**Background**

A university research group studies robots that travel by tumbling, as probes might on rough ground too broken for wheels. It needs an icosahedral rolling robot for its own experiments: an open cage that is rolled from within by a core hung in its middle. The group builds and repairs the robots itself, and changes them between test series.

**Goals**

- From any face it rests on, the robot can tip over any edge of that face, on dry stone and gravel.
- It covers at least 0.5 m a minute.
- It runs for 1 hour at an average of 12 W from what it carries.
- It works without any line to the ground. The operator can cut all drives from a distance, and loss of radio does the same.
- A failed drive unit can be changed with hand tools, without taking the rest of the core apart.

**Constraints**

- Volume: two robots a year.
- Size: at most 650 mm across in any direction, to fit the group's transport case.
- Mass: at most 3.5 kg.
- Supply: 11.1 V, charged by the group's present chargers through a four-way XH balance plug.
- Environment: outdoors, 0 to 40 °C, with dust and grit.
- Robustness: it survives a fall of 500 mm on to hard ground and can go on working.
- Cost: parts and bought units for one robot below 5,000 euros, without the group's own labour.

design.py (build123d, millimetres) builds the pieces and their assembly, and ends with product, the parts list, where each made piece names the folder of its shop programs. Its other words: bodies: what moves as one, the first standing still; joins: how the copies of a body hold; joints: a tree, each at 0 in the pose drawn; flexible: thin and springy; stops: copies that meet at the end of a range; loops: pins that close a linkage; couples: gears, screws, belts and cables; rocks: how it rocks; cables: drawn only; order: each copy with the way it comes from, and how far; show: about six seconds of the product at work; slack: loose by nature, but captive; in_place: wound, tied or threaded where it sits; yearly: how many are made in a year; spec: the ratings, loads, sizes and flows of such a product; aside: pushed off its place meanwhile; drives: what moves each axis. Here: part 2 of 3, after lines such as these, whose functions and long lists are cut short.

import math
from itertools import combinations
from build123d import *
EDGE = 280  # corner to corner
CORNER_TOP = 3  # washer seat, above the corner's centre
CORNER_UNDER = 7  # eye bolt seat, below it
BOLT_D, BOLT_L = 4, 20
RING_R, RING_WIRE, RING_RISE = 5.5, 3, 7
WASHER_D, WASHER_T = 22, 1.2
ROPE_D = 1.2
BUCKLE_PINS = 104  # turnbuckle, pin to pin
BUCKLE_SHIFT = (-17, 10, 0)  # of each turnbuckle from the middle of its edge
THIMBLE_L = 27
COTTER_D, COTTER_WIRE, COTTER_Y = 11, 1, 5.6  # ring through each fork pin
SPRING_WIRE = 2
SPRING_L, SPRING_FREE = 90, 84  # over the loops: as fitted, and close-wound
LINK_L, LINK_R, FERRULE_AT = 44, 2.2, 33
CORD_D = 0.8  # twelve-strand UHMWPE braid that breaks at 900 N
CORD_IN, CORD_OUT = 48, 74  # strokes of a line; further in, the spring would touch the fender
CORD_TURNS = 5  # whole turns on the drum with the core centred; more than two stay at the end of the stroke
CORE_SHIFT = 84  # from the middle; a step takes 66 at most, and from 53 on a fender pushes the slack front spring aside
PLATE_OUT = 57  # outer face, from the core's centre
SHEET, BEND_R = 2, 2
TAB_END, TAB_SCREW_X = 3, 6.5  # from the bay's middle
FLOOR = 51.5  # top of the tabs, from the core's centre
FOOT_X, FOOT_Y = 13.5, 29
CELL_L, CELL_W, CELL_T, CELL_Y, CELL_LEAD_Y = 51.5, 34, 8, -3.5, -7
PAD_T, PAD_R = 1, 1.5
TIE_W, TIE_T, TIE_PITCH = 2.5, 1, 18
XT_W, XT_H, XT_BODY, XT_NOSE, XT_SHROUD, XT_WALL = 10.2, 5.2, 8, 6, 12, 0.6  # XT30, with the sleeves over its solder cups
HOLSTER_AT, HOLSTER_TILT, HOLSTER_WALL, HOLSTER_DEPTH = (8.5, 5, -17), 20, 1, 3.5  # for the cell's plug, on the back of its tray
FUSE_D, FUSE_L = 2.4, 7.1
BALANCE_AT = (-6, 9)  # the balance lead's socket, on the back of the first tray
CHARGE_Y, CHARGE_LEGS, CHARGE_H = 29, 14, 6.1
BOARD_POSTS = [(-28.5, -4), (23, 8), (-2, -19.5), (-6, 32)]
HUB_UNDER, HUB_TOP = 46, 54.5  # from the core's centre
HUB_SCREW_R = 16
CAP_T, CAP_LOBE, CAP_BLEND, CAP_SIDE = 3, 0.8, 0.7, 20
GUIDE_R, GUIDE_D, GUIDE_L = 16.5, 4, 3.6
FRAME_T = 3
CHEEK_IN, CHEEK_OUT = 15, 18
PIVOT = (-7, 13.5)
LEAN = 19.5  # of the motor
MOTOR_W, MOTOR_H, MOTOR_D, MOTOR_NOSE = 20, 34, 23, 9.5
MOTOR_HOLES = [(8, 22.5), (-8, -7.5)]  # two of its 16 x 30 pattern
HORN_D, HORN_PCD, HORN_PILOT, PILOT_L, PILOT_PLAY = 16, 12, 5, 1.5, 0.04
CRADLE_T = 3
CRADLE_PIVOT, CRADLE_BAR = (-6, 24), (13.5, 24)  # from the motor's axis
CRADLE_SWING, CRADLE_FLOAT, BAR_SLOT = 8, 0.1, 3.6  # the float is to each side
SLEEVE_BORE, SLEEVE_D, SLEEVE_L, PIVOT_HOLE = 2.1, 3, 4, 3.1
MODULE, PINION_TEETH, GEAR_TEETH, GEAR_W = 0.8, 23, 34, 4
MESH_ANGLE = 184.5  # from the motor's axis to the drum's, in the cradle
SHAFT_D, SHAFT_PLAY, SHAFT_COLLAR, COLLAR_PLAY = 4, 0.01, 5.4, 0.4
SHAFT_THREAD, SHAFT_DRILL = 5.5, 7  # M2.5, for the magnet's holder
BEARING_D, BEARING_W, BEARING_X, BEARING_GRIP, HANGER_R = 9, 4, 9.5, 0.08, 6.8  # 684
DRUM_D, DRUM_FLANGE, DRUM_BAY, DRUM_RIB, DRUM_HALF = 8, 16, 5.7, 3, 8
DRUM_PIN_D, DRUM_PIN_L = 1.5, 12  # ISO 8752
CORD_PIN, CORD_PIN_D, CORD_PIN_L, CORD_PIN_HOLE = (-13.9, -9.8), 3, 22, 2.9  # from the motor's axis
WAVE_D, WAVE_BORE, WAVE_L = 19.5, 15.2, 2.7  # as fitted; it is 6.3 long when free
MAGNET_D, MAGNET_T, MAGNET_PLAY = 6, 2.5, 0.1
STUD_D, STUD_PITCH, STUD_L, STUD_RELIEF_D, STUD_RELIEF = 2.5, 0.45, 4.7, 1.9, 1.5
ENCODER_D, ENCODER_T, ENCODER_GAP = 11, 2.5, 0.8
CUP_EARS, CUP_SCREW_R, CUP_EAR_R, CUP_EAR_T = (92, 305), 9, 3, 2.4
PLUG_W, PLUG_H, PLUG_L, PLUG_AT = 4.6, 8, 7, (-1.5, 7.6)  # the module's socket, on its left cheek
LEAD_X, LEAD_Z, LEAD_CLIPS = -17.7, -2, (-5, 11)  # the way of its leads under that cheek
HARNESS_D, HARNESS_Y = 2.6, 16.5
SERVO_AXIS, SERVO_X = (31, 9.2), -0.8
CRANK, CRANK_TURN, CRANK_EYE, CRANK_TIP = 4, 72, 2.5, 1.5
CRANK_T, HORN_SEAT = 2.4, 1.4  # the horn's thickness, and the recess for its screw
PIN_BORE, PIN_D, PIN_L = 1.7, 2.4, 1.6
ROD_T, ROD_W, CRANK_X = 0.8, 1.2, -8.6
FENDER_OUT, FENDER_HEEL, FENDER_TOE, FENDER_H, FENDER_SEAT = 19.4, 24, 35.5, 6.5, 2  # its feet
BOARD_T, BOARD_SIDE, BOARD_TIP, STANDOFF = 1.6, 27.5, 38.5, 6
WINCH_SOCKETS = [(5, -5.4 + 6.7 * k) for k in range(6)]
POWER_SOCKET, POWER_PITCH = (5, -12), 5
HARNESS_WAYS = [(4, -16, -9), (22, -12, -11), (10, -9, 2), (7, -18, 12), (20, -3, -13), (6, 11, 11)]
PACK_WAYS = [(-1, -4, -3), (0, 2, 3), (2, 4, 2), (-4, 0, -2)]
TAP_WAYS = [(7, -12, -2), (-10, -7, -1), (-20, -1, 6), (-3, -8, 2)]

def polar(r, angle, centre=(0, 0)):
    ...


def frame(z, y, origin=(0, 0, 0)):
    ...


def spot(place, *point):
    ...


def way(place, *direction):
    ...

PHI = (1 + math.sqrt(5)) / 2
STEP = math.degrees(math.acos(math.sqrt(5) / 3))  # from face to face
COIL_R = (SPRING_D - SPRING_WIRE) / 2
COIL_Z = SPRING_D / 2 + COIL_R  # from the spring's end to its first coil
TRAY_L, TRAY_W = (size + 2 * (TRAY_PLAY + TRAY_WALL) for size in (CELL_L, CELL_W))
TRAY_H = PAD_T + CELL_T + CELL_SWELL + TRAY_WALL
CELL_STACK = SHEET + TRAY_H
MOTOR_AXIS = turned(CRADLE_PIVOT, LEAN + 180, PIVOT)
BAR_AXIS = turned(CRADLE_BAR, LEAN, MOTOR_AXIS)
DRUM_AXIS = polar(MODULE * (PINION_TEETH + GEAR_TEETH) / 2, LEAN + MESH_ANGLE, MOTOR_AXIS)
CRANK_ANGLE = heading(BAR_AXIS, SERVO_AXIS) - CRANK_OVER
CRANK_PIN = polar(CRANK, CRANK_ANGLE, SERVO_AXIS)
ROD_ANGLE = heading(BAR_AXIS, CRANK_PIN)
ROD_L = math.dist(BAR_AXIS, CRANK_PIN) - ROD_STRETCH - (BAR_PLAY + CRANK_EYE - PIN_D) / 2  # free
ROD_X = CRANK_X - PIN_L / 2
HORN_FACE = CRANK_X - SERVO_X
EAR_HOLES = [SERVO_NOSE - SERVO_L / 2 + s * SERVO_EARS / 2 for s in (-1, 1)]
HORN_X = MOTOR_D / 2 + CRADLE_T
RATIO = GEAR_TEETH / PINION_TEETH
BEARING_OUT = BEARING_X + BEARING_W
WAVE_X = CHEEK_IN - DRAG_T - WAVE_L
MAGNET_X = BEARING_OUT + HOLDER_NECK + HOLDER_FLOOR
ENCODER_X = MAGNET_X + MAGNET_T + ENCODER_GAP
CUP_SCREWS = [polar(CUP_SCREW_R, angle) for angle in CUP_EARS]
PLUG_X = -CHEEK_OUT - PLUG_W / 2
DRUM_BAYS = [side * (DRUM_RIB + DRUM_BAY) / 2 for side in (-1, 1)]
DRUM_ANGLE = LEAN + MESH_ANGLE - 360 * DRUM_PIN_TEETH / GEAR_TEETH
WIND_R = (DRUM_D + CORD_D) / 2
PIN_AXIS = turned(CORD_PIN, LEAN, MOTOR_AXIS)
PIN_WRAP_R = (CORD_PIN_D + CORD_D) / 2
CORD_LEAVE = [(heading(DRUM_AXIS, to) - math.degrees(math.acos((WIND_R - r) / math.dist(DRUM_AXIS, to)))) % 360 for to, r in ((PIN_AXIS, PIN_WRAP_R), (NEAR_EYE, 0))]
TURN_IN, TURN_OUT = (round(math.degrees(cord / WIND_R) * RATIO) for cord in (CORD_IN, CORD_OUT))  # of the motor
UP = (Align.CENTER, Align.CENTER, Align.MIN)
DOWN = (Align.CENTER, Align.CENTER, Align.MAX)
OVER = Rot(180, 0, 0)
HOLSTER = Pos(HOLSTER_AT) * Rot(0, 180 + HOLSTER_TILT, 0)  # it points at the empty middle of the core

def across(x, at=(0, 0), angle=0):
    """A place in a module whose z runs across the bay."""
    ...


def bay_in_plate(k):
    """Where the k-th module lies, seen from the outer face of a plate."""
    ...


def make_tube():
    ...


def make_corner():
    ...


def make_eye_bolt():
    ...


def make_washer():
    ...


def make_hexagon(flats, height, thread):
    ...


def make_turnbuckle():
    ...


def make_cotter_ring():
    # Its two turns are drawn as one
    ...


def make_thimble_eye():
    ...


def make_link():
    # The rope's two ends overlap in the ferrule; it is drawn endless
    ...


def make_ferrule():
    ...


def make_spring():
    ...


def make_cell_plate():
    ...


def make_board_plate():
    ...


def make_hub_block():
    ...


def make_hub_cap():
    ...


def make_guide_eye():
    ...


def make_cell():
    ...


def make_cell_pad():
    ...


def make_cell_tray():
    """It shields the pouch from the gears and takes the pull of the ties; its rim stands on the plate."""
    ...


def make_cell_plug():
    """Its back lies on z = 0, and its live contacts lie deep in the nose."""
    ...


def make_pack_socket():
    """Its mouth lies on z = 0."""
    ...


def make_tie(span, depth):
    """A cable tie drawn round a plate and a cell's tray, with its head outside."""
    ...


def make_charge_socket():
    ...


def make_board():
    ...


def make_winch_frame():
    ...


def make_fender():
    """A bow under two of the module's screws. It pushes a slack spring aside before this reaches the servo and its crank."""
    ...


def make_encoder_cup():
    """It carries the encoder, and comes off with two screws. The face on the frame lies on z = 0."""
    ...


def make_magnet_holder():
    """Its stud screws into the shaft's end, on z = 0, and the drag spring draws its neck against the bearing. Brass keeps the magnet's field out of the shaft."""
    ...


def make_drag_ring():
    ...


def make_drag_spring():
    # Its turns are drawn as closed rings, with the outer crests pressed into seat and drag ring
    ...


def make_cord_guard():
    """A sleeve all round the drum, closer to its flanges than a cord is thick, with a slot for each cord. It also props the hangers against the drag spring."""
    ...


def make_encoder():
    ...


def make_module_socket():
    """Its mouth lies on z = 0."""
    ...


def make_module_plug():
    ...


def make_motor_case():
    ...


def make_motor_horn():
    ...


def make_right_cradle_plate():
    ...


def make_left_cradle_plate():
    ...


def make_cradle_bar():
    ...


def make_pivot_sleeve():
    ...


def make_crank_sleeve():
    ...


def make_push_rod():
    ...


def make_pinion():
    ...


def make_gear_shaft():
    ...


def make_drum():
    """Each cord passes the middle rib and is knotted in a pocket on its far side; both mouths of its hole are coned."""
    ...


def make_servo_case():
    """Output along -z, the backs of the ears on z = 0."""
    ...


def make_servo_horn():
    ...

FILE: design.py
# Standard parts

def make_screw(d, length, head_d, head_h, key, shape="cap"):
    r, top = head_d / 2, head_h * (shape != "sunk")
    head = {"cap": [(r, 0), (r, head_h - 0.3), (r - 0.3, head_h)],
            "button": [(r, 0), (r, 0.15 * head_h), (0.88 * r, 0.48 * head_h), (0.66 * r, 0.8 * head_h), (0.42 * head_d / 2 + 0.2, head_h)],
            "sunk": [(r, 0)]}[shape]
    with BuildPart() as screw:
        with BuildSketch(Plane.XZ):
            Polygon((0, -length), (0.38 * d, -length), (d / 2, 0.12 * d - length), (d / 2, top - head_h), *head, (0, top), align=None)
        revolve(axis=Axis.Z)
        with BuildSketch(Plane.XY.offset(top)):
            RegularPolygon(key / 2, 6, major_radius=False)
        extrude(amount=-0.55 * head_h, mode=Mode.SUBTRACT)
    return screw.part


def make_spring_pin():
    with BuildPart() as pin:
        Cylinder(DRUM_PIN_D / 2, DRUM_PIN_L)
        chamfer(pin.edges().filter_by(GeomType.CIRCLE), 0.35, 0.15)
        Hole(DRUM_PIN_D / 2 - 0.3)
        with Locations((0, -DRUM_PIN_D / 2)):
            Box(0.18, DRUM_PIN_D, DRUM_PIN_L, mode=Mode.SUBTRACT)
    return pin.part


def make_dowel(d, length, edge=0.3):
    with BuildPart() as pin:
        Cylinder(d / 2, length, align=UP)
        chamfer(pin.edges().filter_by(GeomType.CIRCLE), edge)
    return pin.part


def make_lock_nut():
    with BuildPart() as nut:
        add(make_hexagon(7, 3.2, BOLT_D))
        with Locations((0, 0, 3.2)):
            Cone(3.3, 2.8, 1.8, align=UP)  # collar with its nylon ring
        Hole(BOLT_D / 2)
    return nut.part


def make_ring(bore, outside, length, align=UP):
    with BuildPart() as ring:
        Cylinder(outside / 2, length, align=align)
        Hole(bore / 2)
    return ring.part


def make_inner_ring():
    with BuildPart() as ring:
        Cylinder(2.8, BEARING_W, align=UP)
        Hole(SHAFT_D / 2)
        chamfer(ring.edges().filter_by(GeomType.CIRCLE).group_by(SortBy.RADIUS)[0], 0.2)
    return ring.part


def make_outer_ring():
    with BuildPart() as ring:
        Cylinder(BEARING_D / 2, BEARING_W, align=UP)
        with Locations((0, 0, BEARING_W), Rot(180, 0, 0)):
            CounterBoreHole(2.85, 3.8, 0.25)  # the shields lie below the faces
    return ring.part


# Where things lie. The corners A to L and the hubs are given along the core's own axes.
CORNERS = {"A": (1, 0, PHI), "B": (0, -PHI, 1), "C": (-1, 0, PHI), "D": (PHI, -1, 0), "E": (PHI, 1, 0), "F": (0, PHI, 1),
           "G": (-PHI, -1, 0), "H": (0, -PHI, -1), "I": (1, 0, -PHI), "J": (0, PHI, -1), "K": (-PHI, 1, 0), "L": (-1, 0, -PHI)}
HUBS = {"ABD": (1, -1, 1), "GHL": (-1, -1, -1), "CFK": (-1, 1, 1), "EIJ": (1, 1, -1)}
BAYS = ["BH", "DE", "AC", "GK", "IL", "FJ"]  # the two lines of each winch, the release servo's end first
ROPES = ["ADBCKGHILJFE", "FKLHDIJEABGC", "GLIEDHBCAFJK"]  # three closed edge ropes, each with a turnbuckle on its first edge
BOLT_TIP = EDGE * math.sin(math.radians(72)) - CORNER_UNDER + BOLT_L
STANCE = math.acos(PHI ** 2 / math.sqrt(3 * (1 + PHI ** 2)))  # from a face's normal to its corners
CORE = Pos(0, 0, (BOLT_TIP - 0.5) * math.cos(STANCE) + BOLT_D / 2 * math.sin(STANCE)) * Rot(STEP / 2, 0, 0)
CENTRE, SHIFT = CORE.position, way(CORE, 0, 1, 0)  # the core is thrown from the rear edge BH to the front edge FJ, between the springs
node = {k: spot(CORE, Vector(v) * EDGE / 2) for k, v in CORNERS.items()}
out = {k: (p - CENTRE).normalized() for k, p in node.items()}
hub_of = {k: Vector(v) for names, v in HUBS.items() for k in names}
edges = [(a, b) for a, b in combinations(node, 2) if (node[a] - node[b]).length < EDGE + 1]
corners = {k: frame(out[k], out[k].cross(next(node[a if b == k else b] for a, b in edges if k in (a, b)) - node[k]), node[k]) for k in node}
bays = [CORE * frame(hub_of[a] + hub_of[b], hub_of[a] - hub_of[b]) * Pos(0, 0, FLOOR) for a, b in BAYS]
hubs = [CORE * frame(hub_of[a], hub_of[b]) * Pos(0, 0, HUB_TOP) for a, b in ("AG", "GA", "CA", "EA")]
plates = [CORE * frame(-hub_of[a], hub_of[b]) * Pos(0, 0, PLATE_OUT) for a, b in ("EC", "GE", "AG", "CA")]
board = plates[3] * Pos(0, 0, -SHEET - STANDOFF - BOARD_T)
partner = {a: b for pair in BAYS for a, b in (pair, pair[::-1])}
guides = {k: CORE * frame(hub_of[k], hub_of[partner[k]]) * Pos(0, GUIDE_R, HUB_TOP + CAP_T) for k in node}
eye = {k: node[k] - out[k] * (CORNER_UNDER + RING_RISE) for k in node}
line = {k: (guides[k].position - eye[k]).normalized() for k in node}
swing = {k: line[k].cross(SHIFT).normalized() for k in node}
bolts = {k: frame(out[k], out[k].cross(swing[k]), node[k]) for k in node}
anchor = {k: eye[k] + way(bolts[k], 0, 1, 0).cross(swing[k]).normalized() * RING_R for k in node}
line = {k: (guides[k].position - anchor[k]).normalized() for k in node}
links = {k: frame(line[k], line[k].cross(swing[k]), anchor[k]) for k in node}
springs = {k: links[k] * Pos(0, 0, LINK_L + LINK_R - ROPE_D / 2 - SPRING_WIRE - 0.05) for k in node}
buckles = [frame(eye[b] - eye[a], (eye[b] - eye[a]).cross(out[a]), (eye[a] + eye[b]) / 2) * Pos(0, 0, shift) for (a, b, *_), shift in zip(ROPES, BUCKLE_SHIFT)]
thimbles = [p * end * Pos(0, 0, BUCKLE_PINS / 2) for p in buckles for end in (Rot(0, 0, 0), Rot(180, 0, 0))]
cotters = [p * Pos(0, COTTER_Y + (COTTER_D - COTTER_WIRE) / 2, 0) * Rot(0, 90, 0) for p in thimbles]
motor = across(0, MOTOR_AXIS, LEAN)
pinion = across(HORN_X, MOTOR_AXIS, LEAN + MESH_ANGLE)
drum = across(0, DRUM_AXIS, DRUM_ANGLE)
mouth = Pos(PLUG_X, PLUG_AT[0] + PLUG_L / 2, PLUG_AT[1]) * Rot(-90, 0, 0)
cup = across(-BEARING_OUT, DRUM_AXIS)
trays = [p * Pos(0, CELL_Y, -SHEET) for p in plates[:3]]
pack_sockets = [p * HOLSTER * Pos(0, 0, XT_BODY) for p in trays]
balance = trays[0] * Pos(*BALANCE_AT, -TRAY_H - PLUG_W / 2) * Rot(90, 0, 90)
TAPS = [(0, -1), (0, 1), (1, 1), (2, 1)]  # cell and pole of each balance tap: -1 is plus, 1 is minus
fuses = [pack_sockets[n] * Pos(pole * POWER_PITCH / 2, FUSE_D / 2, XT_SHROUD) for n, pole in TAPS]
sides = (Rot(0, 0, 0), OVER)
feet = [Pos(x * FOOT_X, y * FOOT_Y, 0) for y in (1, -1) for x in (1, -1)]
tab_screws = [bay_in_plate(k) * Pos(TAB_SCREW_X, s * FOOT_Y, 0) for k in range(3) for s in (-1, 1)]
cap_screws = [Pos(*polar(HUB_SCREW_R, 30 + 120 * k), 0) for k in range(3)]
motor_screws = [motor * Pos(x, y, 0) * s * Pos(0, 0, HORN_X) for s in sides for x, y in MOTOR_HOLES]
pinion_screws = [pinion * Pos(*polar(HORN_PCD / 2, 90 * k), CHEEK_IN - HORN_X + GEAR_W) for k in range(4)]

if __name__ == "__main__":
    tube, corner, eye_bolt, washer, nut = make_tube(), make_corner(), make_eye_bolt(), make_washer(), make_lock_nut()
    turnbuckle, thimble, link, ferrule, spring = make_turnbuckle(), make_thimble_eye(), make_link(), make_ferrule(), make_spring()
    cell_plate, hub_block, hub_cap, guide_eye, cell = make_cell_plate(), make_hub_block(), make_hub_cap(), make_guide_eye(), make_cell()
    cell_pad, cell_tray, cell_tie, cross_tie = make_cell_pad(), make_cell_tray(), make_tie(TRAY_W, CELL_STACK), make_tie(TRAY_L, CELL_STACK + 2 * TIE_T)
    winch_frame, motor_case, motor_horn = make_winch_frame(), make_motor_case(), make_motor_horn()
    right_plate, left_plate, cradle_bar, push_rod = make_right_cradle_plate(), make_left_cradle_plate(), make_cradle_bar(), make_push_rod()
    pinion_gear, gear_shaft, twin_drum, servo_case, servo_horn = make_pinion(), make_gear_shaft(), make_drum(), make_servo_case(), make_servo_horn()
    inner_ring, outer_ring = make_inner_ring(), make_outer_ring()
    cord_guard, cord_pin, drag_ring = make_cord_guard(), make_dowel(CORD_PIN_D, CORD_PIN_L), make_drag_ring()
    drag_spring, fender, fender_screw = make_drag_spring(), make_fender(), make_screw(3, 12, 5.7, 1.65, 2, "button")
    magnet, magnet_holder, encoder = make_dowel(MAGNET_D, MAGNET_T, 0.15), make_magnet_holder(), make_encoder()
    encoder_cup, cup_insert = make_encoder_cup(), make_ring(2, 3, 4, DOWN)
    cell_plug, pack_socket, tap_fuse = make_cell_plug(), make_pack_socket(), make_dowel(FUSE_D, FUSE_L)
    module_socket, module_plug, cotter_ring = make_module_socket(), make_module_plug(), make_cotter_ring()
    tab_screw, horn_screw = make_screw(2, 8, 4, 1, 1.3, "sunk"), make_screw(1.6, 3, 3.2, 1.3, 1, "button")
    drum_pin, standoff = make_spring_pin(), make_hexagon(5, STANDOFF, 2.5)
    foot_insert, cap_insert = make_ring(3, 4, 5, DOWN), make_ring(4, 5, 6, DOWN)
    foot_screw, cap_screw = make_screw(3, 10, 5.7, 1.65, 2, "button"), make_screw(4, 10, 7, 4, 3)
    plate_screw, board_screw = make_screw(2.5, 5, 4.7, 1.4, 1.5, "button"), make_screw(2.5, 4, 4.7, 1.4, 1.5, "button")
    sunk_screw, ear_screw = make_screw(2, 8, 4.5, 1.25, 1.3, "sunk"), make_screw(1.7, 5, 3.2, 1.4, 1, "button")
    pivot_screw, bar_screw = make_screw(2, 6, 3.8, 2, 1.5), make_screw(2, 10, 3.8, 2, 1.5)
    pivot_sleeve, crank_sleeve, crank_screw = make_pivot_sleeve(), make_crank_sleeve(), make_screw(1.6, 4, 3, 1.6, 1.5)
    assembly = Compound(children=[
        *[Plane((node[a] + node[b]) / 2, z_dir=node[b] - node[a]).location * tube for a, b in edges],  # Tube
        *[p * corner for p in corners.values()],  # Corner
        *[p * Pos(0, 0, -CORNER_UNDER) * eye_bolt for p in bolts.values()],  # Eye bolt
        *[p * Pos(0, 0, CORNER_TOP) * washer for p in bolts.values()],  # Corner washer
        *[p * Pos(0, 0, CORNER_TOP + WASHER_T) * nut for p in bolts.values()],  # Corner nut
        *[p * turnbuckle for p in buckles],  # Turnbuckle
        *[p * thimble for p in thimbles],  # Thimble eye
        *[p * cotter_ring for p in cotters],  # Cotter ring
        *[p * link for p in links.values()],  # Rope link
        *[p * Pos(0, LINK_R, FERRULE_AT) * ferrule for p in links.values()],  # Ferrule
        *[p * spring for p in springs.values()],  # Spring
        *[p * cell_plate for p in plates[:3]],  # Cell plate
        plates[3] * make_board_plate(),  # Board plate-1
        *[p * hub_block for p in hubs],  # Hub block
        *[p * hub_cap for p in hubs],  # Hub cap
        *[p * guide_eye for p in guides.values()],  # Guide eye
        *[p * s * cap_insert for p in hubs for s in cap_screws],  # Cap insert
        *[p * s * Pos(0, 0, CAP_T + CAP_LOBE) * cap_screw for p in hubs for s in cap_screws],  # Cap screw
        *[p * f * Pos(0, 0, -SHEET) * foot_insert for p in bays for f in feet],  # Foot insert
        *[p * f * Pos(0, 0, FRAME_T) * foot_screw for p in bays for f in feet[2:]],  # Foot screw
        *[p * f * Pos(0, 0, FRAME_T + FENDER_SEAT) * fender_screw for p in bays for f in feet[:2]],  # Fender screw
        *[p * s * tab_screw for p in plates for s in tab_screws],  # Tab screw
        *[p * Pos(0, CELL_Y, -SHEET - PAD_T) * cell_pad for p in plates[:3]],  # Cell pad
        *[p * Pos(0, CELL_Y, -SHEET - PAD_T) * cell for p in plates[:3]],  # Cell
        *[p * cell_tray for p in trays],  # Cell tray
        *[p * HOLSTER * cell_plug for p in trays],  # Cell plug
        *[p * pack_socket for p in pack_sockets],  # Pack socket
        *[p * tap_fuse for p in fuses],  # Tap fuse
        balance * module_socket,  # Balance socket-1
        balance * module_plug,  # Balance plug-1
        *[p * Pos(k * TIE_PITCH, CELL_Y, -CELL_STACK / 2) * Rot(0, 0, 90) * cell_tie for p in plates[:3] for k in (-1, 0, 1)],  # Cell tie
        *[p * Pos(0, CELL_Y, -CELL_STACK / 2) * cross_tie for p in plates[:3]],  # Cross tie
        plates[0] * Pos(0, CHARGE_Y, 0) * make_charge_socket(),  # Charge socket-1
        board * make_board(),  # Controller board-1
        *[board * Pos(x, y, BOARD_T) * standoff for x, y in BOARD_POSTS],  # Standoff
        *[plates[3] * Pos(x, y, 0) * plate_screw for x, y in BOARD_POSTS],  # Plate screw
        *[board * Pos(x, y, 0) * OVER * board_screw for x, y in BOARD_POSTS],  # Board screw
        *[p * winch_frame for p in bays],  # Winch frame
        *[p * fender for p in bays],  # Fender
        *[p * motor * motor_case for p in bays],  # Winch motor
        *[p * pinion * motor_horn for p in bays],  # Motor horn
        *[p * motor * Pos(0, 0, MOTOR_D / 2) * right_plate for p in bays],  # Right cradle plate
        *[p * motor * Pos(0, 0, -MOTOR_D / 2) * left_plate for p in bays],  # Left cradle plate
        *[p * s * sunk_screw for p in bays for s in motor_screws],  # Motor screw
        *[p * across(-MOTOR_D / 2, BAR_AXIS) * cradle_bar for p in bays],  # Cradle bar
        *[p * across(0, PIVOT) * s * Pos(0, 0, HORN_X + SLEEVE_L) * pivot_screw for p in bays for s in sides],  # Pivot screw
        *[p * across(0, BAR_AXIS) * s * Pos(0, 0, HORN_X + SLEEVE_L) * bar_screw for p in bays for s in sides],  # Bar screw
        *[p * across(0, at) * s * Pos(0, 0, HORN_X) * pivot_sleeve for p in bays for at in (PIVOT, BAR_AXIS) for s in sides],  # Pivot sleeve
        *[p * pinion * pinion_gear for p in bays],  # Pinion
        *[p * s * sunk_screw for p in bays for s in pinion_screws],  # Pinion screw
        *[p * drum * gear_shaft for p in bays],  # Gear shaft
        *[p * drum * twin_drum for p in bays],  # Drum
        *[p * drum * Rot(0, 90, 0) * drum_pin for p in bays],  # Drum pin
        *[p * drum * s * Pos(0, 0, BEARING_X) * outer_ring for p in bays for s in sides],  # Bearing outer ring
        *[p * drum * s * Pos(0, 0, BEARING_X) * inner_ring for p in bays for s in sides],  # Bearing inner ring
        *[p * drum * OVER * Pos(0, 0, BEARING_OUT) * magnet_holder for p in bays],  # Magnet holder
        *[p * across(0, DRUM_AXIS) * cord_guard for p in bays],  # Cord guard
        *[p * across(-CORD_PIN_L / 2, PIN_AXIS) * cord_pin for p in bays],  # Cord pin
        *[p * across(WAVE_X, DRUM_AXIS) * drag_spring for p in bays],  # Drag spring
        *[p * across(WAVE_X + WAVE_L, DRUM_AXIS) * drag_ring for p in bays],  # Drag ring
        *[p * drum * OVER * Pos(0, 0, MAGNET_X) * magnet for p in bays],  # Encoder magnet
        *[p * drum * OVER * Pos(0, 0, ENCODER_X) * encoder for p in bays],  # Drum encoder
        *[p * cup * encoder_cup for p in bays],  # Encoder cup
        *[p * cup * Pos(x, y, 0) * OVER * cup_insert for p in bays for x, y in CUP_SCREWS],  # Cup insert
        *[p * cup * Pos(x, y, -CUP_EAR_T) * OVER * pivot_screw for p in bays for x, y in CUP_SCREWS],  # Cup screw
        *[p * mouth * module_socket for p in bays],  # Module socket
        *[p * mouth * module_plug for p in bays],  # Module plug
        *[p * across(SERVO_X, SERVO_AXIS) * servo_case for p in bays],  # Release servo
        *[p * across(SERVO_X, SERVO_AXIS, CRANK_ANGLE) * servo_horn for p in bays],  # Servo horn
        *[p * across(SERVO_X + HORN_FACE + HORN_SEAT, SERVO_AXIS) * OVER * horn_screw for p in bays],  # Horn screw
        *[p * across(SERVO_X - 1, SERVO_AXIS) * Pos(y, 0, 0) * OVER * ear_screw for p in bays for y in EAR_HOLES],  # Ear screw
        *[p * across(ROD_X - ROD_T / 2, CRANK_PIN, ROD_ANGLE) * Pos(-ROD_L, 0, 0) * push_rod for p in bays],  # Push rod
        *[p * across(CRANK_X - PIN_L, CRANK_PIN) * OVER * crank_screw for p in bays],  # Crank screw
        *[p * across(CRANK_X - PIN_L, CRANK_PIN) * crank_sleeve for p in bays],  # Crank sleeve
    ])


def copies(piece, unit=0, each=1):
    """The names of the copies of a piece that belong to one module, hub or plate."""
    return [f"{piece}-{unit * each + k + 1}" for k in range(each)]


def taut(d, finish, radius, *points):
    """A rope or lead that runs straight between (body, point) pairs and rounds each corner."""
    runs = [q - p for (_, p), (_, q) in zip(points, points[1:])]
    through = [[*points[0], runs[0].normalized()]]
    for (body, p), before, after in zip(points[1:], runs, runs[1:]):
        cut = min(radius * math.tan(math.radians(before.get_angle(after)) / 2) + 0.3, 0.48 * before.length, 0.48 * after.length)
        through += [[body, p - before.normalized() * cut, before.normalized()], [body, p + after.normalized() * cut, after.normalized()]]
    return {"d": d, "finish": finish, "through": through + [[*points[-1], runs[-1].normalized()]]}


def on(body, place, *points):
    return [(body, spot(place, *p)) for p in points]


def edge_rope(n):
    ring = ROPES[n][1:] + ROPES[n][0]
    ends, points = [on("cage", p, (0, 0, THIMBLE_L)) for p in thimbles[2 * n:2 * n + 2]], []
    for before, k, after in zip(ROPES[n], ring, ring[1:] + ring[0]):
        first, second = (way(bolts[k], 0, 1, 0).dot(eye[o] - eye[k]) for o in (before, after))
        hole = bolts[k] * Pos(1.3 * (n - 1), 0, -CORNER_UNDER - RING_RISE)
        points += [spot(hole, 0, math.copysign(3, s * (first - second)), 0) for s in (1, -1)]
    return taut(ROPE_D, "stainless steel", 3, *ends[0], *[("cage", p) for p in points], *ends[1])


def lanyard():
    """A length of rope from corner F over the edge rope CA to the outer loop of spring F."""
    over = (eye["C"] + eye["A"]) / 2
    away, side = (over - eye["F"]).normalized() * 2, Vector(0, 0, 1.3)
    loop = on("tendon F", springs["F"], (COIL_R / 2, 0, 2.5))
    return taut(ROPE_D, "stainless steel", 1.3, ("cage", eye["F"]), ("cage", over + away + side), ("cage", over + away - side), *loop)


def winch_cord(k):
    """From its knot in the drum through the guide eye to the spring. It ends in a long spliced eye that is hitched to the loop, so nothing slides there."""
    n = next(i for i, pair in enumerate(BAYS) if k in pair)
    end, loop = BAYS[n].index(k), SPRING_L - SPRING_WIRE / 2
    knot, steps = DRUM_ANGLE - 90 + 180 * end, 6 * CORD_TURNS
    wrap = 360 * CORD_TURNS + (CORD_LEAVE[end] - knot) % 360
    wound = lambda angle: (math.copysign(DRUM_RIB / 2 + CORD_D * (0.5 + angle / 360), DRUM_BAYS[end]), *polar(WIND_R, knot + angle, DRUM_AXIS))
    angles = [wrap * step / steps for step in range(steps)]
    turns = [["core" if angle else f"drum {n + 1}", spot(bays[n], *wound(angle)), way(bays[n], 0, *polar(1, knot + angle + 90))] for angle in angles]
    under_pin = [(0.8 * wound(wrap)[0], *polar(PIN_WRAP_R + 0.1, LEAN + 257, PIN_AXIS))] * (end == 0)  # the long cord passes under the motor
    side = math.copysign(LINK_R, way(springs[k], 0, 1, 0).dot(way(guides[k], -1, 0, 0)))
    cord = taut(CORD_D, "white cord", 2.4, *on("core", bays[n], wound(wrap), *under_pin),
                *on("core", guides[k], (-CORD_D / 2, 0, -GUIDE_L - 0.8), (-CORD_D / 2, 0, 1.6)),
                *on(f"tendon {k}", springs[k], (0, side, loop + 3), (0, side, loop - 2), (0, -side, loop - 2), (0, -side, loop + 3)),
                *on("core", guides[k], (CORD_D / 2, 0, 1.6), (CORD_D / 2, 0, -GUIDE_L)))
    return {**cord, "through": turns + cord["through"]}


def keeper_cord(k):
    """An elastic cord knotted to both loops: it closes their gaps, so that a slack line can't jump out."""
    route = [(-COIL_R, COIL_Z - 3.5), (-COIL_R - 3.7, COIL_Z)]
    return taut(1.5, "white cord", 4.5, *on(f"tendon {k}", springs[k], *[(x, 0, z) for x, z in route], *[(x, 0, SPRING_L - z) for x, z in route[::-1]]))


def to_board(socket, pin=0, height=4):
    """Up into one pin of a socket under the board."""
    x, y = socket
    return on("core", board, (x + pin, y, -height - 7), (x + pin, y, -height))


def module_lead(n, pin, finish, d, *route):
    """One core of a lead, from a unit of the module through the clip under its left cheek to the back of its socket."""
    back = PLUG_AT[0] - PLUG_L / 2
    tail = on("core", bays[n], (LEAD_X, LEAD_CLIPS[0] - 2.5, LEAD_Z), (PLUG_X - 0.5, back - 6.5, LEAD_Z + 1), (PLUG_X, back - 6.5, PLUG_AT[1]), (PLUG_X, back, PLUG_AT[1]))
    aside = way(bays[n], 0.7, 0.5, 0.5) * d * pin
    return taut(d, finish, 3, *[(body, p + aside) for body, p in [*route, *tail]])


def motor_lead(n, pin, finish):
    return module_lead(n, pin, finish, 0.8, *on(f"cradle {n + 1}", bays[n] * motor, (0, -MOTOR_NOSE - 3, 5), (0, -MOTOR_NOSE - 7.5, 5)),
                       *on("core", bays[n], (LEAD_X + 3, 9, -22), (LEAD_X, 1, -12), (LEAD_X, 1, LEAD_Z)))


def servo_lead(n, pin, finish):
    route = [(SERVO_X + 11, 22.2, 8), (12, 22.2, 8), (12, 22.2, LEAD_Z), (LEAD_X + 4, 22.2, LEAD_Z), (LEAD_X, 19, LEAD_Z)]
    return module_lead(n, pin, finish, 0.6, *on("core", bays[n], *route))


def encoder_lead(n, pin, finish):
    x, (y, z) = -ENCODER_X - ENCODER_T, polar(3, 30, DRUM_AXIS)
    return module_lead(n, pin, finish, 0.6, *on("core", bays[n], (x, y, z), (x - 2.5, y, z), (x - 1, y + 8, z + 2), (LEAD_X, 0, -8), (LEAD_X, 0, LEAD_Z)))


def harness(n):
    """Nine cores in a sleeve, cut to length: from the module's plug down its gearless side and through the middle of the core to the board."""
    route = [(PLUG_X, HARNESS_Y, PLUG_AT[1]), (PLUG_X, HARNESS_Y, -14), (-13, 11, -27)]
    return taut(HARNESS_D, "black rubber", 8, *on("core", bays[n] * mouth, (0, 0, 4)), *on("core", bays[n], *route), *on("core", CORE, HARNESS_WAYS[n]), *to_board(WINCH_SOCKETS[n]))

def cell_lead(n, pole, finish):
    """From a cell's plus (-1) or minus (1) over the back of its tray to its own plug."""
    y, z, pin = CELL_LEAD_Y - 1.5 * pole, -PAD_T - CELL_T / 2, pole * POWER_PITCH / 2
    route = [(CELL_L / 2, y, z), (CELL_L / 2 + 5, y, z), (CELL_L / 2 + 4, y, -14), (17 - pole, y, -14), (18, HOLSTER_AT[1] + 0.4, pole - 14)]
    return taut(1.6, finish, 5, *on("core", trays[n], *route), *on("core", trays[n] * HOLSTER, (pin, 0, -3.6), (pin, 0, 0)))


def pack_lead(n, finish):
    """The four leads of the pack's harness run from the board through the three sockets in turn, and back to the board."""
    def end(cell, pole):
        if not 0 <= cell < len(pack_sockets):
            return to_board(POWER_SOCKET, -pole * POWER_PITCH / 2, 10)
        return on("core", pack_sockets[cell], *[(pole * POWER_PITCH / 2, -1, XT_SHROUD + z) for z in (8, 0)])
    return taut(1.6, finish, 5, *end(n - 1, 1)[::-1], *on("core", CORE, PACK_WAYS[n]), *end(n, -1))


def tap_lead(tap):
    """From a tap's fuse to the balance plug."""
    y = 1.5 * (1.5 - tap)
    return taut(1.1, "white plastic", 3.5, *on("core", fuses[tap], (0, 0, FUSE_L), (0, 0, FUSE_L + 4)), *on("core", CORE, TAP_WAYS[tap]), *on("core", balance, (-24, y - 1, 8), (0, y, 9), (0, y, 4)))


def charge_lead(tap):
    """From the charge socket through its plate to the balance socket."""
    x = 1.5 * (tap - 1.5)
    return taut(1.1, "white plastic", 3.5, *on("core", plates[0], (0.8 * x, CHARGE_Y, 0), (0.8 * x, CHARGE_Y, -7)), *on("core", balance, (0, -x, -PLUG_L - 5), (0, -x, -PLUG_L)))


def reach(k, shift):
    return guides[k].position + SHIFT * shift - anchor[k]


def swung(k, shift):
    """How far a spring swings about its eye bolt when the core has moved."""
    return round(math.degrees(math.atan2(line[k].cross(reach(k, shift)).dot(swing[k]), line[k].dot(reach(k, shift)))), 1)


def wound_to(*takes):
    """Winch and spring angles with so much taken off each pair of lines; over the whole shift the rear lines lengthen by CORD_OUT."""
    shift = -CORE_SHIFT * takes[0] / CORD_OUT
    return {**{f"spring {k}": swung(k, shift) for k in node}, **{f"winch {n + 1}": round(math.degrees(take / WIND_R) * RATIO) for n, take in enumerate(takes)}}


def put(names, place, *direction, travel=40):
    return {"put": names, "from": way(place, *direction), "travel": travel}


def each_along_z(names, places, travel=15):
    return [put([name], place, 0, 0, 1, travel=travel) for name, place in zip(names, places)]


def module_steps(n):
    bay, one = bays[n], lambda piece, each=1: copies(piece, n, each)
    ends = [bay * drum * s for s in sides]
    rings = zip(one("Bearing outer ring", 2), one("Bearing inner ring", 2), ends)
    return [{"group": f"cradle {n + 1}", "steps": [
                {"put": one("Winch motor") + one("Motor horn")}, put(one("Right cradle plate"), bay, 1, 0, 0), put(one("Left cradle plate"), bay, -1, 0, 0),
                *each_along_z(one("Motor screw", 4), [bay * s for s in motor_screws])]},
            {"group": f"bar {n + 1}", "steps": [{"put": one("Cradle bar")}, put(one("Push rod"), bay, -1, 0, 0)]},
            {"group": f"reel {n + 1}", "steps": [{"put": one("Drum")}, put(one("Cord guard"), bay, 1, 0, 0)]},
            {"group": f"magnet {n + 1}", "steps": [{"put": one("Magnet holder")}, put(one("Encoder magnet"), bay, -1, 0, 0)]},
            {"group": f"encoder {n + 1}", "steps": [{"put": one("Encoder cup")}, put(one("Drum encoder"), bay, -1, 0, 0)]},
            {"group": f"module {n + 1}", "steps": [
                {"put": one("Winch frame")}, put(one("Cup insert", 2), bay, -1, 0, 0), *[put([outer, inner], end, 0, 0, 1) for outer, inner, end in rings],
                put([f"@reel {n + 1}"], bay, 0, 0, -1), *[put(one(piece), bay, 1, 0, 0) for piece in ("Cord pin", "Drag spring", "Drag ring", "Gear shaft")],
                put([f"@magnet {n + 1}"], bay, -1, 0, 0), put(one("Drum pin"), bay * drum, -1, 0, 0), put([f"@encoder {n + 1}"], bay, -1, 0, 0), put(one("Cup screw", 2), bay, -1, 0, 0),
                put(one("Release servo"), bay, 0, 0, 1), put(one("Ear screw", 2), bay, -1, 0, 0), put(one("Servo horn"), bay, -1, 0, 0), put(one("Horn screw"), bay, -1, 0, 0),
                put([f"@cradle {n + 1}"], bay * motor, 0, 1, 0, travel=60), *each_along_z(one("Pivot sleeve", 4), ends * 2), *each_along_z(one("Pivot screw", 2), ends),
                put([f"@bar {n + 1}"], bay, 0, 0, 1), *each_along_z(one("Bar screw", 2), ends), put(one("Crank sleeve"), bay, -1, 0, 0), put(one("Crank screw"), bay, -1, 0, 0),
                put(one("Pinion"), bay, 1, 0, 0), put(one("Pinion screw", 4), bay, 1, 0, 0), put(one("Module socket"), bay, -1, 0, 0)]}]


def plug_in(name, place, travel):
    """Through the fifth bay, still open, to the middle of the core, and from there on to its mate."""
    ahead, bay = spot(place, 0, 0, travel), bays[4]
    return {"put": [name], "path": [ahead - place.position, spot(bay, 0, 0, 12 - FLOOR) - spot(place, 0, 0, travel + 6), way(bay, 0, 0, 70)]}


def tab_steps(plate, *to_hubs):
    """The screws that fix a plate to these hubs."""
    places = [plates[plate] * s for s in tab_screws]
    nearest = lambda place: min(range(len(hubs)), key=lambda n: (hubs[n].position - place.position).length)
    return [put([name], place, 0, 0, 1, travel=15) for name, place in zip(copies("Tab screw", plate, len(places)), places) if nearest(place) in to_hubs]


def thread(d, pitch, start, end, male=False):
    return {"male": male, "d": d, "pitch": pitch, "from": start, "to": end}


def hinge(name, fixed, moving, n, at, **more):
    return {"name": f"{name} {n + 1}", "type": "hinge", "on": fixed, "moves": f"{moving} {n + 1}", "at": spot(bays[n], 0, *at), "axis": way(bays[n], 1, 0, 0), **more}


MOTOR = "bus servo 20 x 34 x 26 (XC330-T288 class), 11.1 V, 0.8 A, gearbox 288:1, 0.92 N m, 65 rpm, 12-bit magnetic encoder"
SERVO = "sub-micro servo 3.5 g with potentiometer, metal gears, 5 V, 0.3 A, 0.06 N m"
WHITE, STAINLESS, BLACK = "#e6e6ea plastic", "stainless steel", "blackened steel"
CORES = {1: "black rubber", 0: "red plastic", -1: "blue plastic"}  # ground, supply, signal
modules = range(len(BAYS))
letters = list(node)
core_pieces = {"Cell plate": 3, "Board plate": 1, "Hub block": 4, "Hub cap": 4, "Guide eye": 12, "Cap insert": 12, "Cap screw": 12, "Foot insert": 24, "Foot screw": 12, "Tab screw": 24,
               "Cell pad": 3, "Cell": 3, "Cell tray": 3, "Cell tie": 9, "Cross tie": 3, "Charge socket": 1, "Controller board": 1, "Standoff": 4, "Plate screw": 4, "Board screw": 4,
               "Cell plug": 3, "Pack socket": 3, "Tap fuse": 4, "Balance socket": 1, "Balance plug": 1,
               "Winch frame": 6, "Fender": 6, "Fender screw": 12, "Bearing outer ring": 12, "Release servo": 6, "Ear screw": 12, "Encoder cup": 6, "Cup insert": 12, "Cup screw": 12,
               "Cord guard": 6, "Cord pin": 6, "Drag spring": 6, "Drag ring": 6, "Drum encoder": 6, "Module socket": 6, "Module plug": 6}
module_bodies = {"cradle": {"Winch motor": 1, "Right cradle plate": 1, "Left cradle plate": 1, "Motor screw": 4, "Cradle bar": 1, "Pivot screw": 2, "Bar screw": 2, "Pivot sleeve": 4},
                 "pinion": {"Motor horn": 1, "Pinion": 1, "Pinion screw": 4},
                 "drum": {"Gear shaft": 1, "Drum": 1, "Drum pin": 1, "Bearing inner ring": 2, "Magnet holder": 1, "Encoder magnet": 1},
                 "crank": {"Servo horn": 1, "Horn screw": 1, "Crank screw": 1, "Crank sleeve": 1}, "rod": {"Push rod": 1}}
hub_number = {k: n for n, names in enumerate(HUBS) for k in names}
lugs = {(n, k): hub_number[pair[k // 2]] for n, pair in enumerate(BAYS) for k in range(4)}

product = {
    "name": "Icosahedron rolling robot",
    "yearly": 2,
    "pieces": {
        "Tube": {"folder": "tube", "material": "aluminium 6063-T6", "finish": "#d4d7de anodised aluminium"},
        "Corner": {"folder": "corner", "material": "PA12", "finish": "#e8231c plastic"},
        "Eye bolt": {"bought": "eye bolt M4 x 20, stainless A4-80", "material": "stainless steel 316", "finish": STAINLESS, "grams": 4.5,
                     "threads": [thread(BOLT_D, 0.7, [0, 0, BOLT_L], [0, 0, 3], True)]},
        "Corner washer": {"bought": "fender washer no. 8 x 7/8 inch (4.3 x 22 x 1.2), stainless A2", "material": "stainless steel 304", "finish": STAINLESS, "grams": 3.5},
        "Corner nut": {"bought": "ISO10511 M4", "finish": STAINLESS},
        "Turnbuckle": {"bought": "rigging screw M4, fork and fork, with lock nuts, stainless A4", "material": "stainless steel 316", "finish": STAINLESS, "grams": 23},
        "Thimble eye": {"bought": "thimble with swaged sleeve for 1.2 mm wire rope", "material": "stainless steel 316", "finish": STAINLESS, "grams": 2},
        "Cotter ring": {"bought": "cotter ring 11 x 1, stainless A4", "material": "stainless steel 316", "finish": STAINLESS, "grams": 0.2},
        "Rope link": {"bought": "wire rope 7 x 7, 1.2 mm, stainless A4, cut to length", "material": "stainless steel 316", "finish": STAINLESS, "grams": 0.7},
        "Ferrule": {"bought": "swage sleeve for 1.2 mm wire rope, tinned copper", "material": "copper", "finish": "tin", "grams": 0.3},
        "Spring": {"folder": "spring", "material": "stainless spring steel 301", "finish": STAINLESS},
        "Cell plate": {"folder": "cell_plate", "material": "steel DC01", "finish": "#dcdadf paint"},
        "Board plate": {"folder": "board_plate", "material": "PA12", "finish": "#dcdadf plastic"},  # the radio's antenna lies behind it
        "Hub block": {"folder": "hub_block", "material": "PA12", "finish": WHITE},
        "Hub cap": {"folder": "hub_cap", "material": "PA12", "finish": WHITE},
        "Guide eye": {"bought": "flanged ceramic eyelet 2.2 x 4 x 4.4", "material": "alumina ceramic", "finish": "#d9d4c8 plastic", "grams": 0.2},
        "Cap insert": {"bought": "INSERT M4x6"},
        "Cap screw": {"bought": "ISO4762 M4x10", "finish": BLACK},
        "Foot insert": {"bought": "INSERT M3x5"},
        "Foot screw": {"bought": "ISO7380 M3x10", "finish": STAINLESS},
        "Fender screw": {"bought": "ISO7380 M3x12", "finish": STAINLESS},
        "Tab screw": {"bought": "countersunk thread-forming screw for plastics 2 x 8, stainless A2", "material": "stainless steel 304", "finish": STAINLESS, "grams": 0.2,
                      "threads": [thread(2, -0.9, [0, 0, -1], [0, 0, -8], True)]},
        "Cell tray": {"folder": "cell_tray", "material": "PA12", "finish": "black plastic"},
        "Cell pad": {"folder": "cell_pad", "material": "foam", "finish": "#d8262c rubber"},
        # High-rate cells: wind-up takes 2 A, more than the common 1C cell gives. Each has room to swell in its tray.
        "Cell": {"bought": "lithium polymer pouch cell 803450, 3.7 V, 1.5 Ah, 5C, two leads, protection board with its own thermistor cut-out", "material": "foil pouch, lithium polymer", "finish": "#d8262c plastic", "grams": 30},
        "Cell plug": {"bought": "XT30U-F battery plug, 2-way, 15 A, keyed", "material": "pa66", "finish": "black plastic", "grams": 1},
        "Pack socket": {"bought": "XT30U-M cable socket, 2-way, 15 A, keyed", "material": "pa66", "finish": "black plastic", "grams": 1},
        "Tap fuse": {"bought": "axial fuse 2.4 x 7.1, 2 A, very fast, 125 V, sleeved", "material": "epoxy", "finish": "black plastic", "grams": 0.2},
        "Balance socket": {"bought": "wire-to-wire socket 4-way, 1.5 mm pitch, 2 A, keyed", "material": "pa66", "finish": "black plastic", "grams": 0.4},
        "Balance plug": {"bought": "latching plug 4-way, 1.5 mm pitch, 2 A, keyed", "material": "pa66", "finish": "black plastic", "grams": 0.3},
        "Cell tie": {"bought": "cable tie 2.5 x 160, nylon, 80 N", "material": "pa66", "finish": "black plastic", "grams": 0.3, "flexible": True},
        "Cross tie": {"bought": "cable tie 2.5 x 200, nylon, 80 N", "material": "pa66", "finish": "black plastic", "grams": 0.4, "flexible": True},
        "Charge socket": {"bought": "balance socket 4-way for JST XH plug, 2.5 mm pitch, 3 A, with four leads", "material": "pa66", "finish": "#a9a9ad plastic", "grams": 1},
        "Controller board": {"folder": "controller_board", "material": "FR4", "finish": "black plastic"},
        "Standoff": {"bought": "hexagon standoff M2.5 x 6, female-female, 5 across flats, brass", "material": "brass", "finish": "brass", "grams": 0.9,
                     "threads": [thread(2.5, 0.45, [0, 0, z], [0, 0, STANDOFF / 2]) for z in (0, STANDOFF)]},
        "Plate screw": {"bought": "ISO7380 M2.5x5", "finish": BLACK},
        "Board screw": {"bought": "ISO7380 M2.5x4", "finish": BLACK},
        "Winch frame": {"folder": "winch_frame", "material": "PA12", "finish": WHITE},
        "Fender": {"folder": "fender", "material": "PA12", "finish": "black plastic"},
        "Winch motor": {"bought": MOTOR, "material": "pa6, glass-filled", "finish": "#26282e plastic", "grams": 21,
                        "threads": [thread(2, 0.4, [x, y, s * MOTOR_D / 2], [x, y, s * (MOTOR_D / 2 - 6)]) for x, y in MOTOR_HOLES for s in (1, -1)]},
        "Motor horn": {"bought": MOTOR, "material": "aluminium", "finish": "#26282e plastic", "grams": 2,
                       "threads": [thread(2, 0.4, [*polar(HORN_PCD / 2, 90 * k), 0], [*polar(HORN_PCD / 2, 90 * k), -CRADLE_T - 1.5]) for k in range(4)]},
        "Right cradle plate": {"folder": "right_cradle_plate", "material": "mild steel S235", "finish": "zinc steel",
                               "threads": [thread(2, 0.4, [*CRADLE_PIVOT, CRADLE_T], [*CRADLE_PIVOT, 0])]},
        "Left cradle plate": {"folder": "left_cradle_plate", "material": "mild steel S235", "finish": "zinc steel",
                              "threads": [thread(2, 0.4, [*CRADLE_PIVOT, -CRADLE_T], [*CRADLE_PIVOT, 0])]},
        "Motor screw": {"bought": "ISO10642 M2x8", "finish": BLACK},
        "Cradle bar": {"folder": "cradle_bar", "material": "brass C360", "finish": "nickel"},  # the stainless rod runs on it without galling
        "Pivot screw": {"bought": "ISO4762 M2x6", "finish": STAINLESS},
        "Bar screw": {"bought": "ISO4762 M2x10", "finish": STAINLESS},
        "Pivot sleeve": {"folder": "pivot_sleeve", "material": "stainless steel 303", "finish": STAINLESS},
        # Both gears have hardened teeth. Only the pinion has a bonded dry film, which holds no grit: the gear's face is the drum's brake disc, and stays bare and dry.
        "Pinion": {"folder": "pinion", "material": "stainless steel 420", "finish": "black paint"},
        "Pinion screw": {"bought": "ISO10642 M2x8", "finish": BLACK},
        "Gear shaft": {"folder": "gear_shaft", "material": "stainless steel 420", "finish": STAINLESS,
                       "threads": [thread(STUD_D, STUD_PITCH, [0, 0, -BEARING_OUT], [0, 0, SHAFT_THREAD - BEARING_OUT])]},
        "Drum": {"folder": "drum", "material": "aluminium 6061-T6", "finish": "aluminium"},
        "Drum pin": {"bought": "slotted spring pin ISO 8752 1.5 x 12, heavy duty, 1.58 kN", "material": "spring steel", "finish": "oiled spring steel", "grams": 0.1, "flexible": True},
        "Bearing outer ring": {"bought": "BEARING 684"},
        "Bearing inner ring": {"bought": "BEARING 684"},
        "Magnet holder": {"folder": "magnet_holder", "material": "brass C360", "finish": "brass", "threads": [thread(STUD_D, STUD_PITCH, [0, 0, -STUD_RELIEF], [0, 0, -STUD_L], True)]},
        "Cord guard": {"folder": "cord_guard", "material": "PA12", "finish": "black plastic"},
        "Cord pin": {"bought": "ISO2338 3x22", "finish": STAINLESS},
        "Drag spring": {"bought": "crest-to-crest wave spring for bore 20 and shaft 15, stainless, free 6.3, 50 N at 2.7", "material": "stainless spring steel 301", "finish": STAINLESS, "grams": 0.6, "flexible": True},
        "Drag ring": {"folder": "drag_ring", "material": "phenolic laminate", "finish": "#5a3a22 plastic"},
        "Encoder magnet": {"bought": "disc magnet 6 x 2.5, magnetised across, neodymium N35", "material": "neodymium", "finish": "nickel", "grams": 0.53},  # 44 to 55 mT at the sensor, which takes 30 to 90
        "Drum encoder": {"bought": "potted magnetic angle encoder 11 x 2.5 (AS5600 class), absolute 12 bit, voltage output, 3.3 V, 7 mA, with lead", "material": "epoxy", "finish": "black plastic", "grams": 0.5},
        "Encoder cup": {"folder": "encoder_cup", "material": "PA12", "finish": "black plastic"},
        "Cup insert": {"bought": "INSERT M2x4"},
        "Cup screw": {"bought": "ISO4762 M2x6", "finish": STAINLESS},
        "Module socket": {"bought": "wire-to-wire socket 2 x 5, 1.25 mm pitch, 1 A, keyed", "material": "pa66", "finish": "black plastic", "grams": 0.4},
        "Module plug": {"bought": "latching plug 2 x 5, 1.25 mm pitch, 1 A, keyed", "material": "pa66", "finish": "black plastic", "grams": 0.3},
        "Release servo": {"bought": SERVO, "material": "polycarbonate", "finish": "#0a78c0 plastic", "grams": 3.3},
        "Servo horn": {"bought": SERVO, "material": "aluminium", "finish": "#0a78c0 plastic", "grams": 0.2,
                       "threads": [thread(1.6, 0.35, [CRANK, 0, HORN_FACE], [CRANK, 0, HORN_FACE + CRANK_T]),
                                   thread(1.6, 0.35, [0, 0, HORN_FACE + HORN_SEAT], [0, 0, HORN_FACE + CRANK_T + 2.1])]},
        "Horn screw": {"bought": "ISO7045 M1.6x3", "finish": STAINLESS},
        "Ear screw": {"bought": "TAPPING 1.7x5", "finish": STAINLESS},
        "Push rod": {"folder": "push_rod", "material": "stainless spring steel 301", "finish": "white paint", "flexible": True},  # drawn at its free length, into the cradle's bar
        "Crank screw": {"bought": "ISO4762 M1.6x4", "finish": BLACK},
        "Crank sleeve": {"folder": "crank_sleeve", "material": "phosphor bronze", "finish": "bronze"},
    },
    "bodies": {
        "cage": copies("Tube", each=len(edges)),
        "core": [name for piece, count in core_pieces.items() for name in copies(piece, each=count)],
        **{f"{body} {n + 1}": [name for piece, count in pieces.items() for name in copies(piece, n, count)] for n in modules for body, pieces in module_bodies.items()},
        **{f"tendon {k}": [f"{piece}-{n + 1}" for piece in ("Rope link", "Ferrule", "Spring")] for n, k in enumerate(letters)},
    },
    # The tubes are bonded into their sockets with toughened epoxy: 830 mm2 a joint bear 2.5 kN, and the drop pulls with 750 N. The cage cures in its jig.
    # The foot, fender, cup, pivot, bar, pinion, horn and crank screws go in with medium thread lock, the magnet holders with a weak one that a spanner undoes.
    "joins": [
        *[[f"Tube-{n + 1}", f"Corner-{letters.index(k) + 1}", "glue"] for n, edge in enumerate(edges) for k in edge],
        *[[f"{piece}-{n + 1}", f"Turnbuckle-{n // 2 + 1}", "linked"] for n in range(len(thimbles)) for piece in ("Thimble eye", "Cotter ring")],
        *[[f"Rope link-{n + 1}", f"{piece}-{n + 1}", how] for n in range(len(letters)) for piece, how in (("Spring", "linked"), ("Ferrule", "crimp"))],
        *[[f"Guide eye-{n + 1}", f"Hub cap-{hub_number[k] + 1}", "glue"] for n, k in enumerate(letters)],
        # The inserts are knurled and set hot
        *[[name, f"Hub block-{n + 1}", "press"] for n in range(4) for name in copies("Cap insert", n, 3)],
        *[[f"Foot insert-{4 * n + k + 1}", f"Hub block-{hub + 1}", "press"] for (n, k), hub in lugs.items()],
        *[[name, f"{piece}-{n + 1}", "tie"] for n in range(3) for name in copies("Cell tie", n, 3) for piece in ("Cell tray", "Cell plate")],
        *[[f"Cross tie-{n + 1}", f"Cell tray-{n + 1}", "tie"] for n in range(3)],
        *[[f"Cell pad-{n + 1}", f"{piece}-{n + 1}", "glue"] for n in range(3) for piece in ("Cell plate", "Cell")],
        ["Charge socket-1", "Cell plate-1", "glue"],  # the glue also fills the slot round its leads
        *[[f"Cell plug-{n + 1}", f"{piece}-{n + 1}", how] for n in range(3) for piece, how in (("Cell tray", "glue"), ("Pack socket", "press"))],
        *[[f"Tap fuse-{k + 1}", f"Pack socket-{n + 1}", "solder"] for k, (n, _) in enumerate(TAPS)],  # into the cup of its pin, beside the lead
        ["Balance socket-1", "Cell tray-1", "glue"],
        ["Balance plug-1", "Balance socket-1", "press"],
        *[[f"Drum pin-{n + 1}", f"{piece}-{n + 1}", "press"] for n in modules for piece in ("Drum", "Gear shaft")],
        *[[name, f"Winch frame-{n + 1}", "press"] for n in modules for name in copies("Bearing outer ring", n, 2)],  # the shaft's collar and the magnet's holder keep them in
        *[[f"{piece}-{n + 1}", f"Winch frame-{n + 1}", how] for n in modules for piece, how in (("Cord pin", "press"), ("Module socket", "glue"))],
        *[[name, f"Winch frame-{n + 1}", "press"] for n in modules for name in copies("Cup insert", n, 2)],
        *[[f"{piece}-{n + 1}", f"{seat}-{n + 1}", "glue"] for n in modules for piece, seat in (("Encoder magnet", "Magnet holder"), ("Drum encoder", "Encoder cup"))],
        *[[f"Module plug-{n + 1}", f"Module socket-{n + 1}", "press"] for n in modules],
    ],
    "joints": [
        {"name": "core shift", "type": "slide", "on": "cage", "moves": "core", "at": CENTRE, "axis": SHIFT, "range": [-CORE_SHIFT, CORE_SHIFT]},
        # Each link hangs in its eye bolt and swings every way; the hinge is the swing of this step
        *[{"name": f"spring {k}", "type": "hinge", "on": "cage", "moves": f"tendon {k}", "at": anchor[k], "axis": swing[k], "slack": True} for k in letters],
        *[hinge("cradle", "core", "cradle", n, PIVOT, range=[-0.15, CRADLE_SWING]) for n in modules],
        *[hinge("winch", f"cradle {n + 1}", "pinion", n, MOTOR_AXIS, range=[-TURN_OUT, TURN_IN]) for n in modules],
        *[hinge("drum", "core", "drum", n, DRUM_AXIS) for n in modules],
        *[hinge("release", "core", "crank", n, SERVO_AXIS, range=[0, CRANK_TURN]) for n in modules],
        *[hinge("rod", f"crank {n + 1}", "rod", n, CRANK_PIN) for n in modules],
    ],
    "stops": [{"joint": f"release {n + 1}", "at": 0, "between": [f"Servo horn-{n + 1}", f"Winch frame-{n + 1}"]} for n in modules],
    "loops": [{"between": [f"rod {n + 1}", f"cradle {n + 1}"], "at": spot(bays[n], ROD_X, *BAR_AXIS), "axis": way(bays[n], 1, 0, 0)} for n in modules],
    "couples": [{"follows": f"drum {n + 1}", "drive": f"winch {n + 1}", "ratio": -1 / RATIO, "between": [f"Gear shaft-{n + 1}", f"Pinion-{n + 1}"]} for n in modules]
               # Along the throw the core follows what the rear drum gives its two lines; it reaches the rear end only when it is thrown the other way
               + [{"follows": "core shift", "drive": "drum 1", "ratio": CORE_SHIFT * RATIO / TURN_OUT, "cable": True}],
    # At the end of wind-up a drum hauls up to 115 N, eyes and pin included, on its second layer: with the drag that is 0.71 N m, or 0.49 N m at the motor, half of its stall torque.
    # The drag ring (48 N on bare steel, friction 0.3, radius 8.6) brakes each drum with 0.12 N m. It stops a released drum within its stroke, and holds it while the creeping pinion drops back into mesh.
    # In mesh the rod draws the cradle on to its stops with 23 N, against 14.5 N from the teeth, and the crank past dead centre on to its own stop with 10 N mm: the release servo rests, without pulses.
    # It gives about 20 N mm for a tenth of a second to take the crank over the centre, either way.
    # The servo is pressed on to its saddle while its ears are screwed tight; the rod's bow is then set to its pull, which takes up the scatter of the sintered frame.
    "drives": [
        *[{"joint": f"winch {n + 1}", "by": [f"Winch motor-{n + 1}", f"Motor horn-{n + 1}"], "rated": 0.3, "peak": 0.92, "speed": 390} for n in modules],
        *[{"joint": f"release {n + 1}", "by": [f"Release servo-{n + 1}", f"Servo horn-{n + 1}"], "rated": 0.02, "peak": 0.06, "speed": 600} for n in modules],
    ],
    # It has no runners: it tips over the line between two corner bolts, and can go on over any edge of the next face
    "rocks": {"axis": [1, 0, 0], "centre": [0, (BOLT_TIP - 0.5) * out["L"].Y - BOLT_D / 2 * math.cos(STANCE) / 2, 0.5], "range": [-STEP, 0]},
    # Supply rails, all on the controller board:
    #   11.1 V, 5.7 A peak   three cells, each on its own XT30 plug, put in series by the pack's harness; XT30 plug J1, 7 A fuse, surge diode, main switch and its transistor
    #   11.1 V, 4.8 A peak   winch rail, behind stop transistor Q2
    #   5 V, 2 A             step-down converter; the release rail, 1.8 A peak, lies behind stop transistor Q4
    #   3.3 V, 0.6 A         linear regulator; radio controller, inertial sensor, and the drum encoders with their converter
    # The stop button is on the remote, since no lead reaches the rolling cage. It, loss of radio, the watchdog and a reset each cut both rails, and so all twelve drives.
    # The cranks then keep the gears in mesh, and a wound spring can only turn its dead motor back slowly.
    # Each module has one nine-core harness from its socket to J2 to J7 (JST GH, 1 A a pin), with three cores for each of its units:
    #   winch motor, 0.8 A at stall, driver and encoder inside: winch rail, ground, serial bus
    #   release servo, 0.3 A at stall, driver and potentiometer inside: release rail, ground, pulse
    #   drum encoder, 7 mA, read 1000 times a second so that no turn is lost in a throw: 3.3 V, ground, angle
    # Four taps (11.1, 7.4, 3.7 and 0 V), each behind a 2 A fuse, run from the pack's harness through the balance plug to the charge socket. There are no electric brakes and no fans.
    "cables": [
        *[edge_rope(n) for n in range(len(ROPES))],
        lanyard(),
        *[winch_cord(k) for k in letters],
        *[keeper_cord(k) for k in letters],
        *[lead(n, pin, finish) for lead in (motor_lead, servo_lead, encoder_lead) for n in modules for pin, finish in CORES.items()],
        *[harness(n) for n in modules],
        *[pack_lead(n, "black rubber" if n else "red plastic") for n in range(4)],
        *[lead(tap) for lead in (tap_lead, charge_lead) for tap in range(len(TAPS))],
        *[cell_lead(n, pole, finish) for n in range(3) for pole, finish in ((-1, "red plastic"), (1, "black rubber"))],
    ],
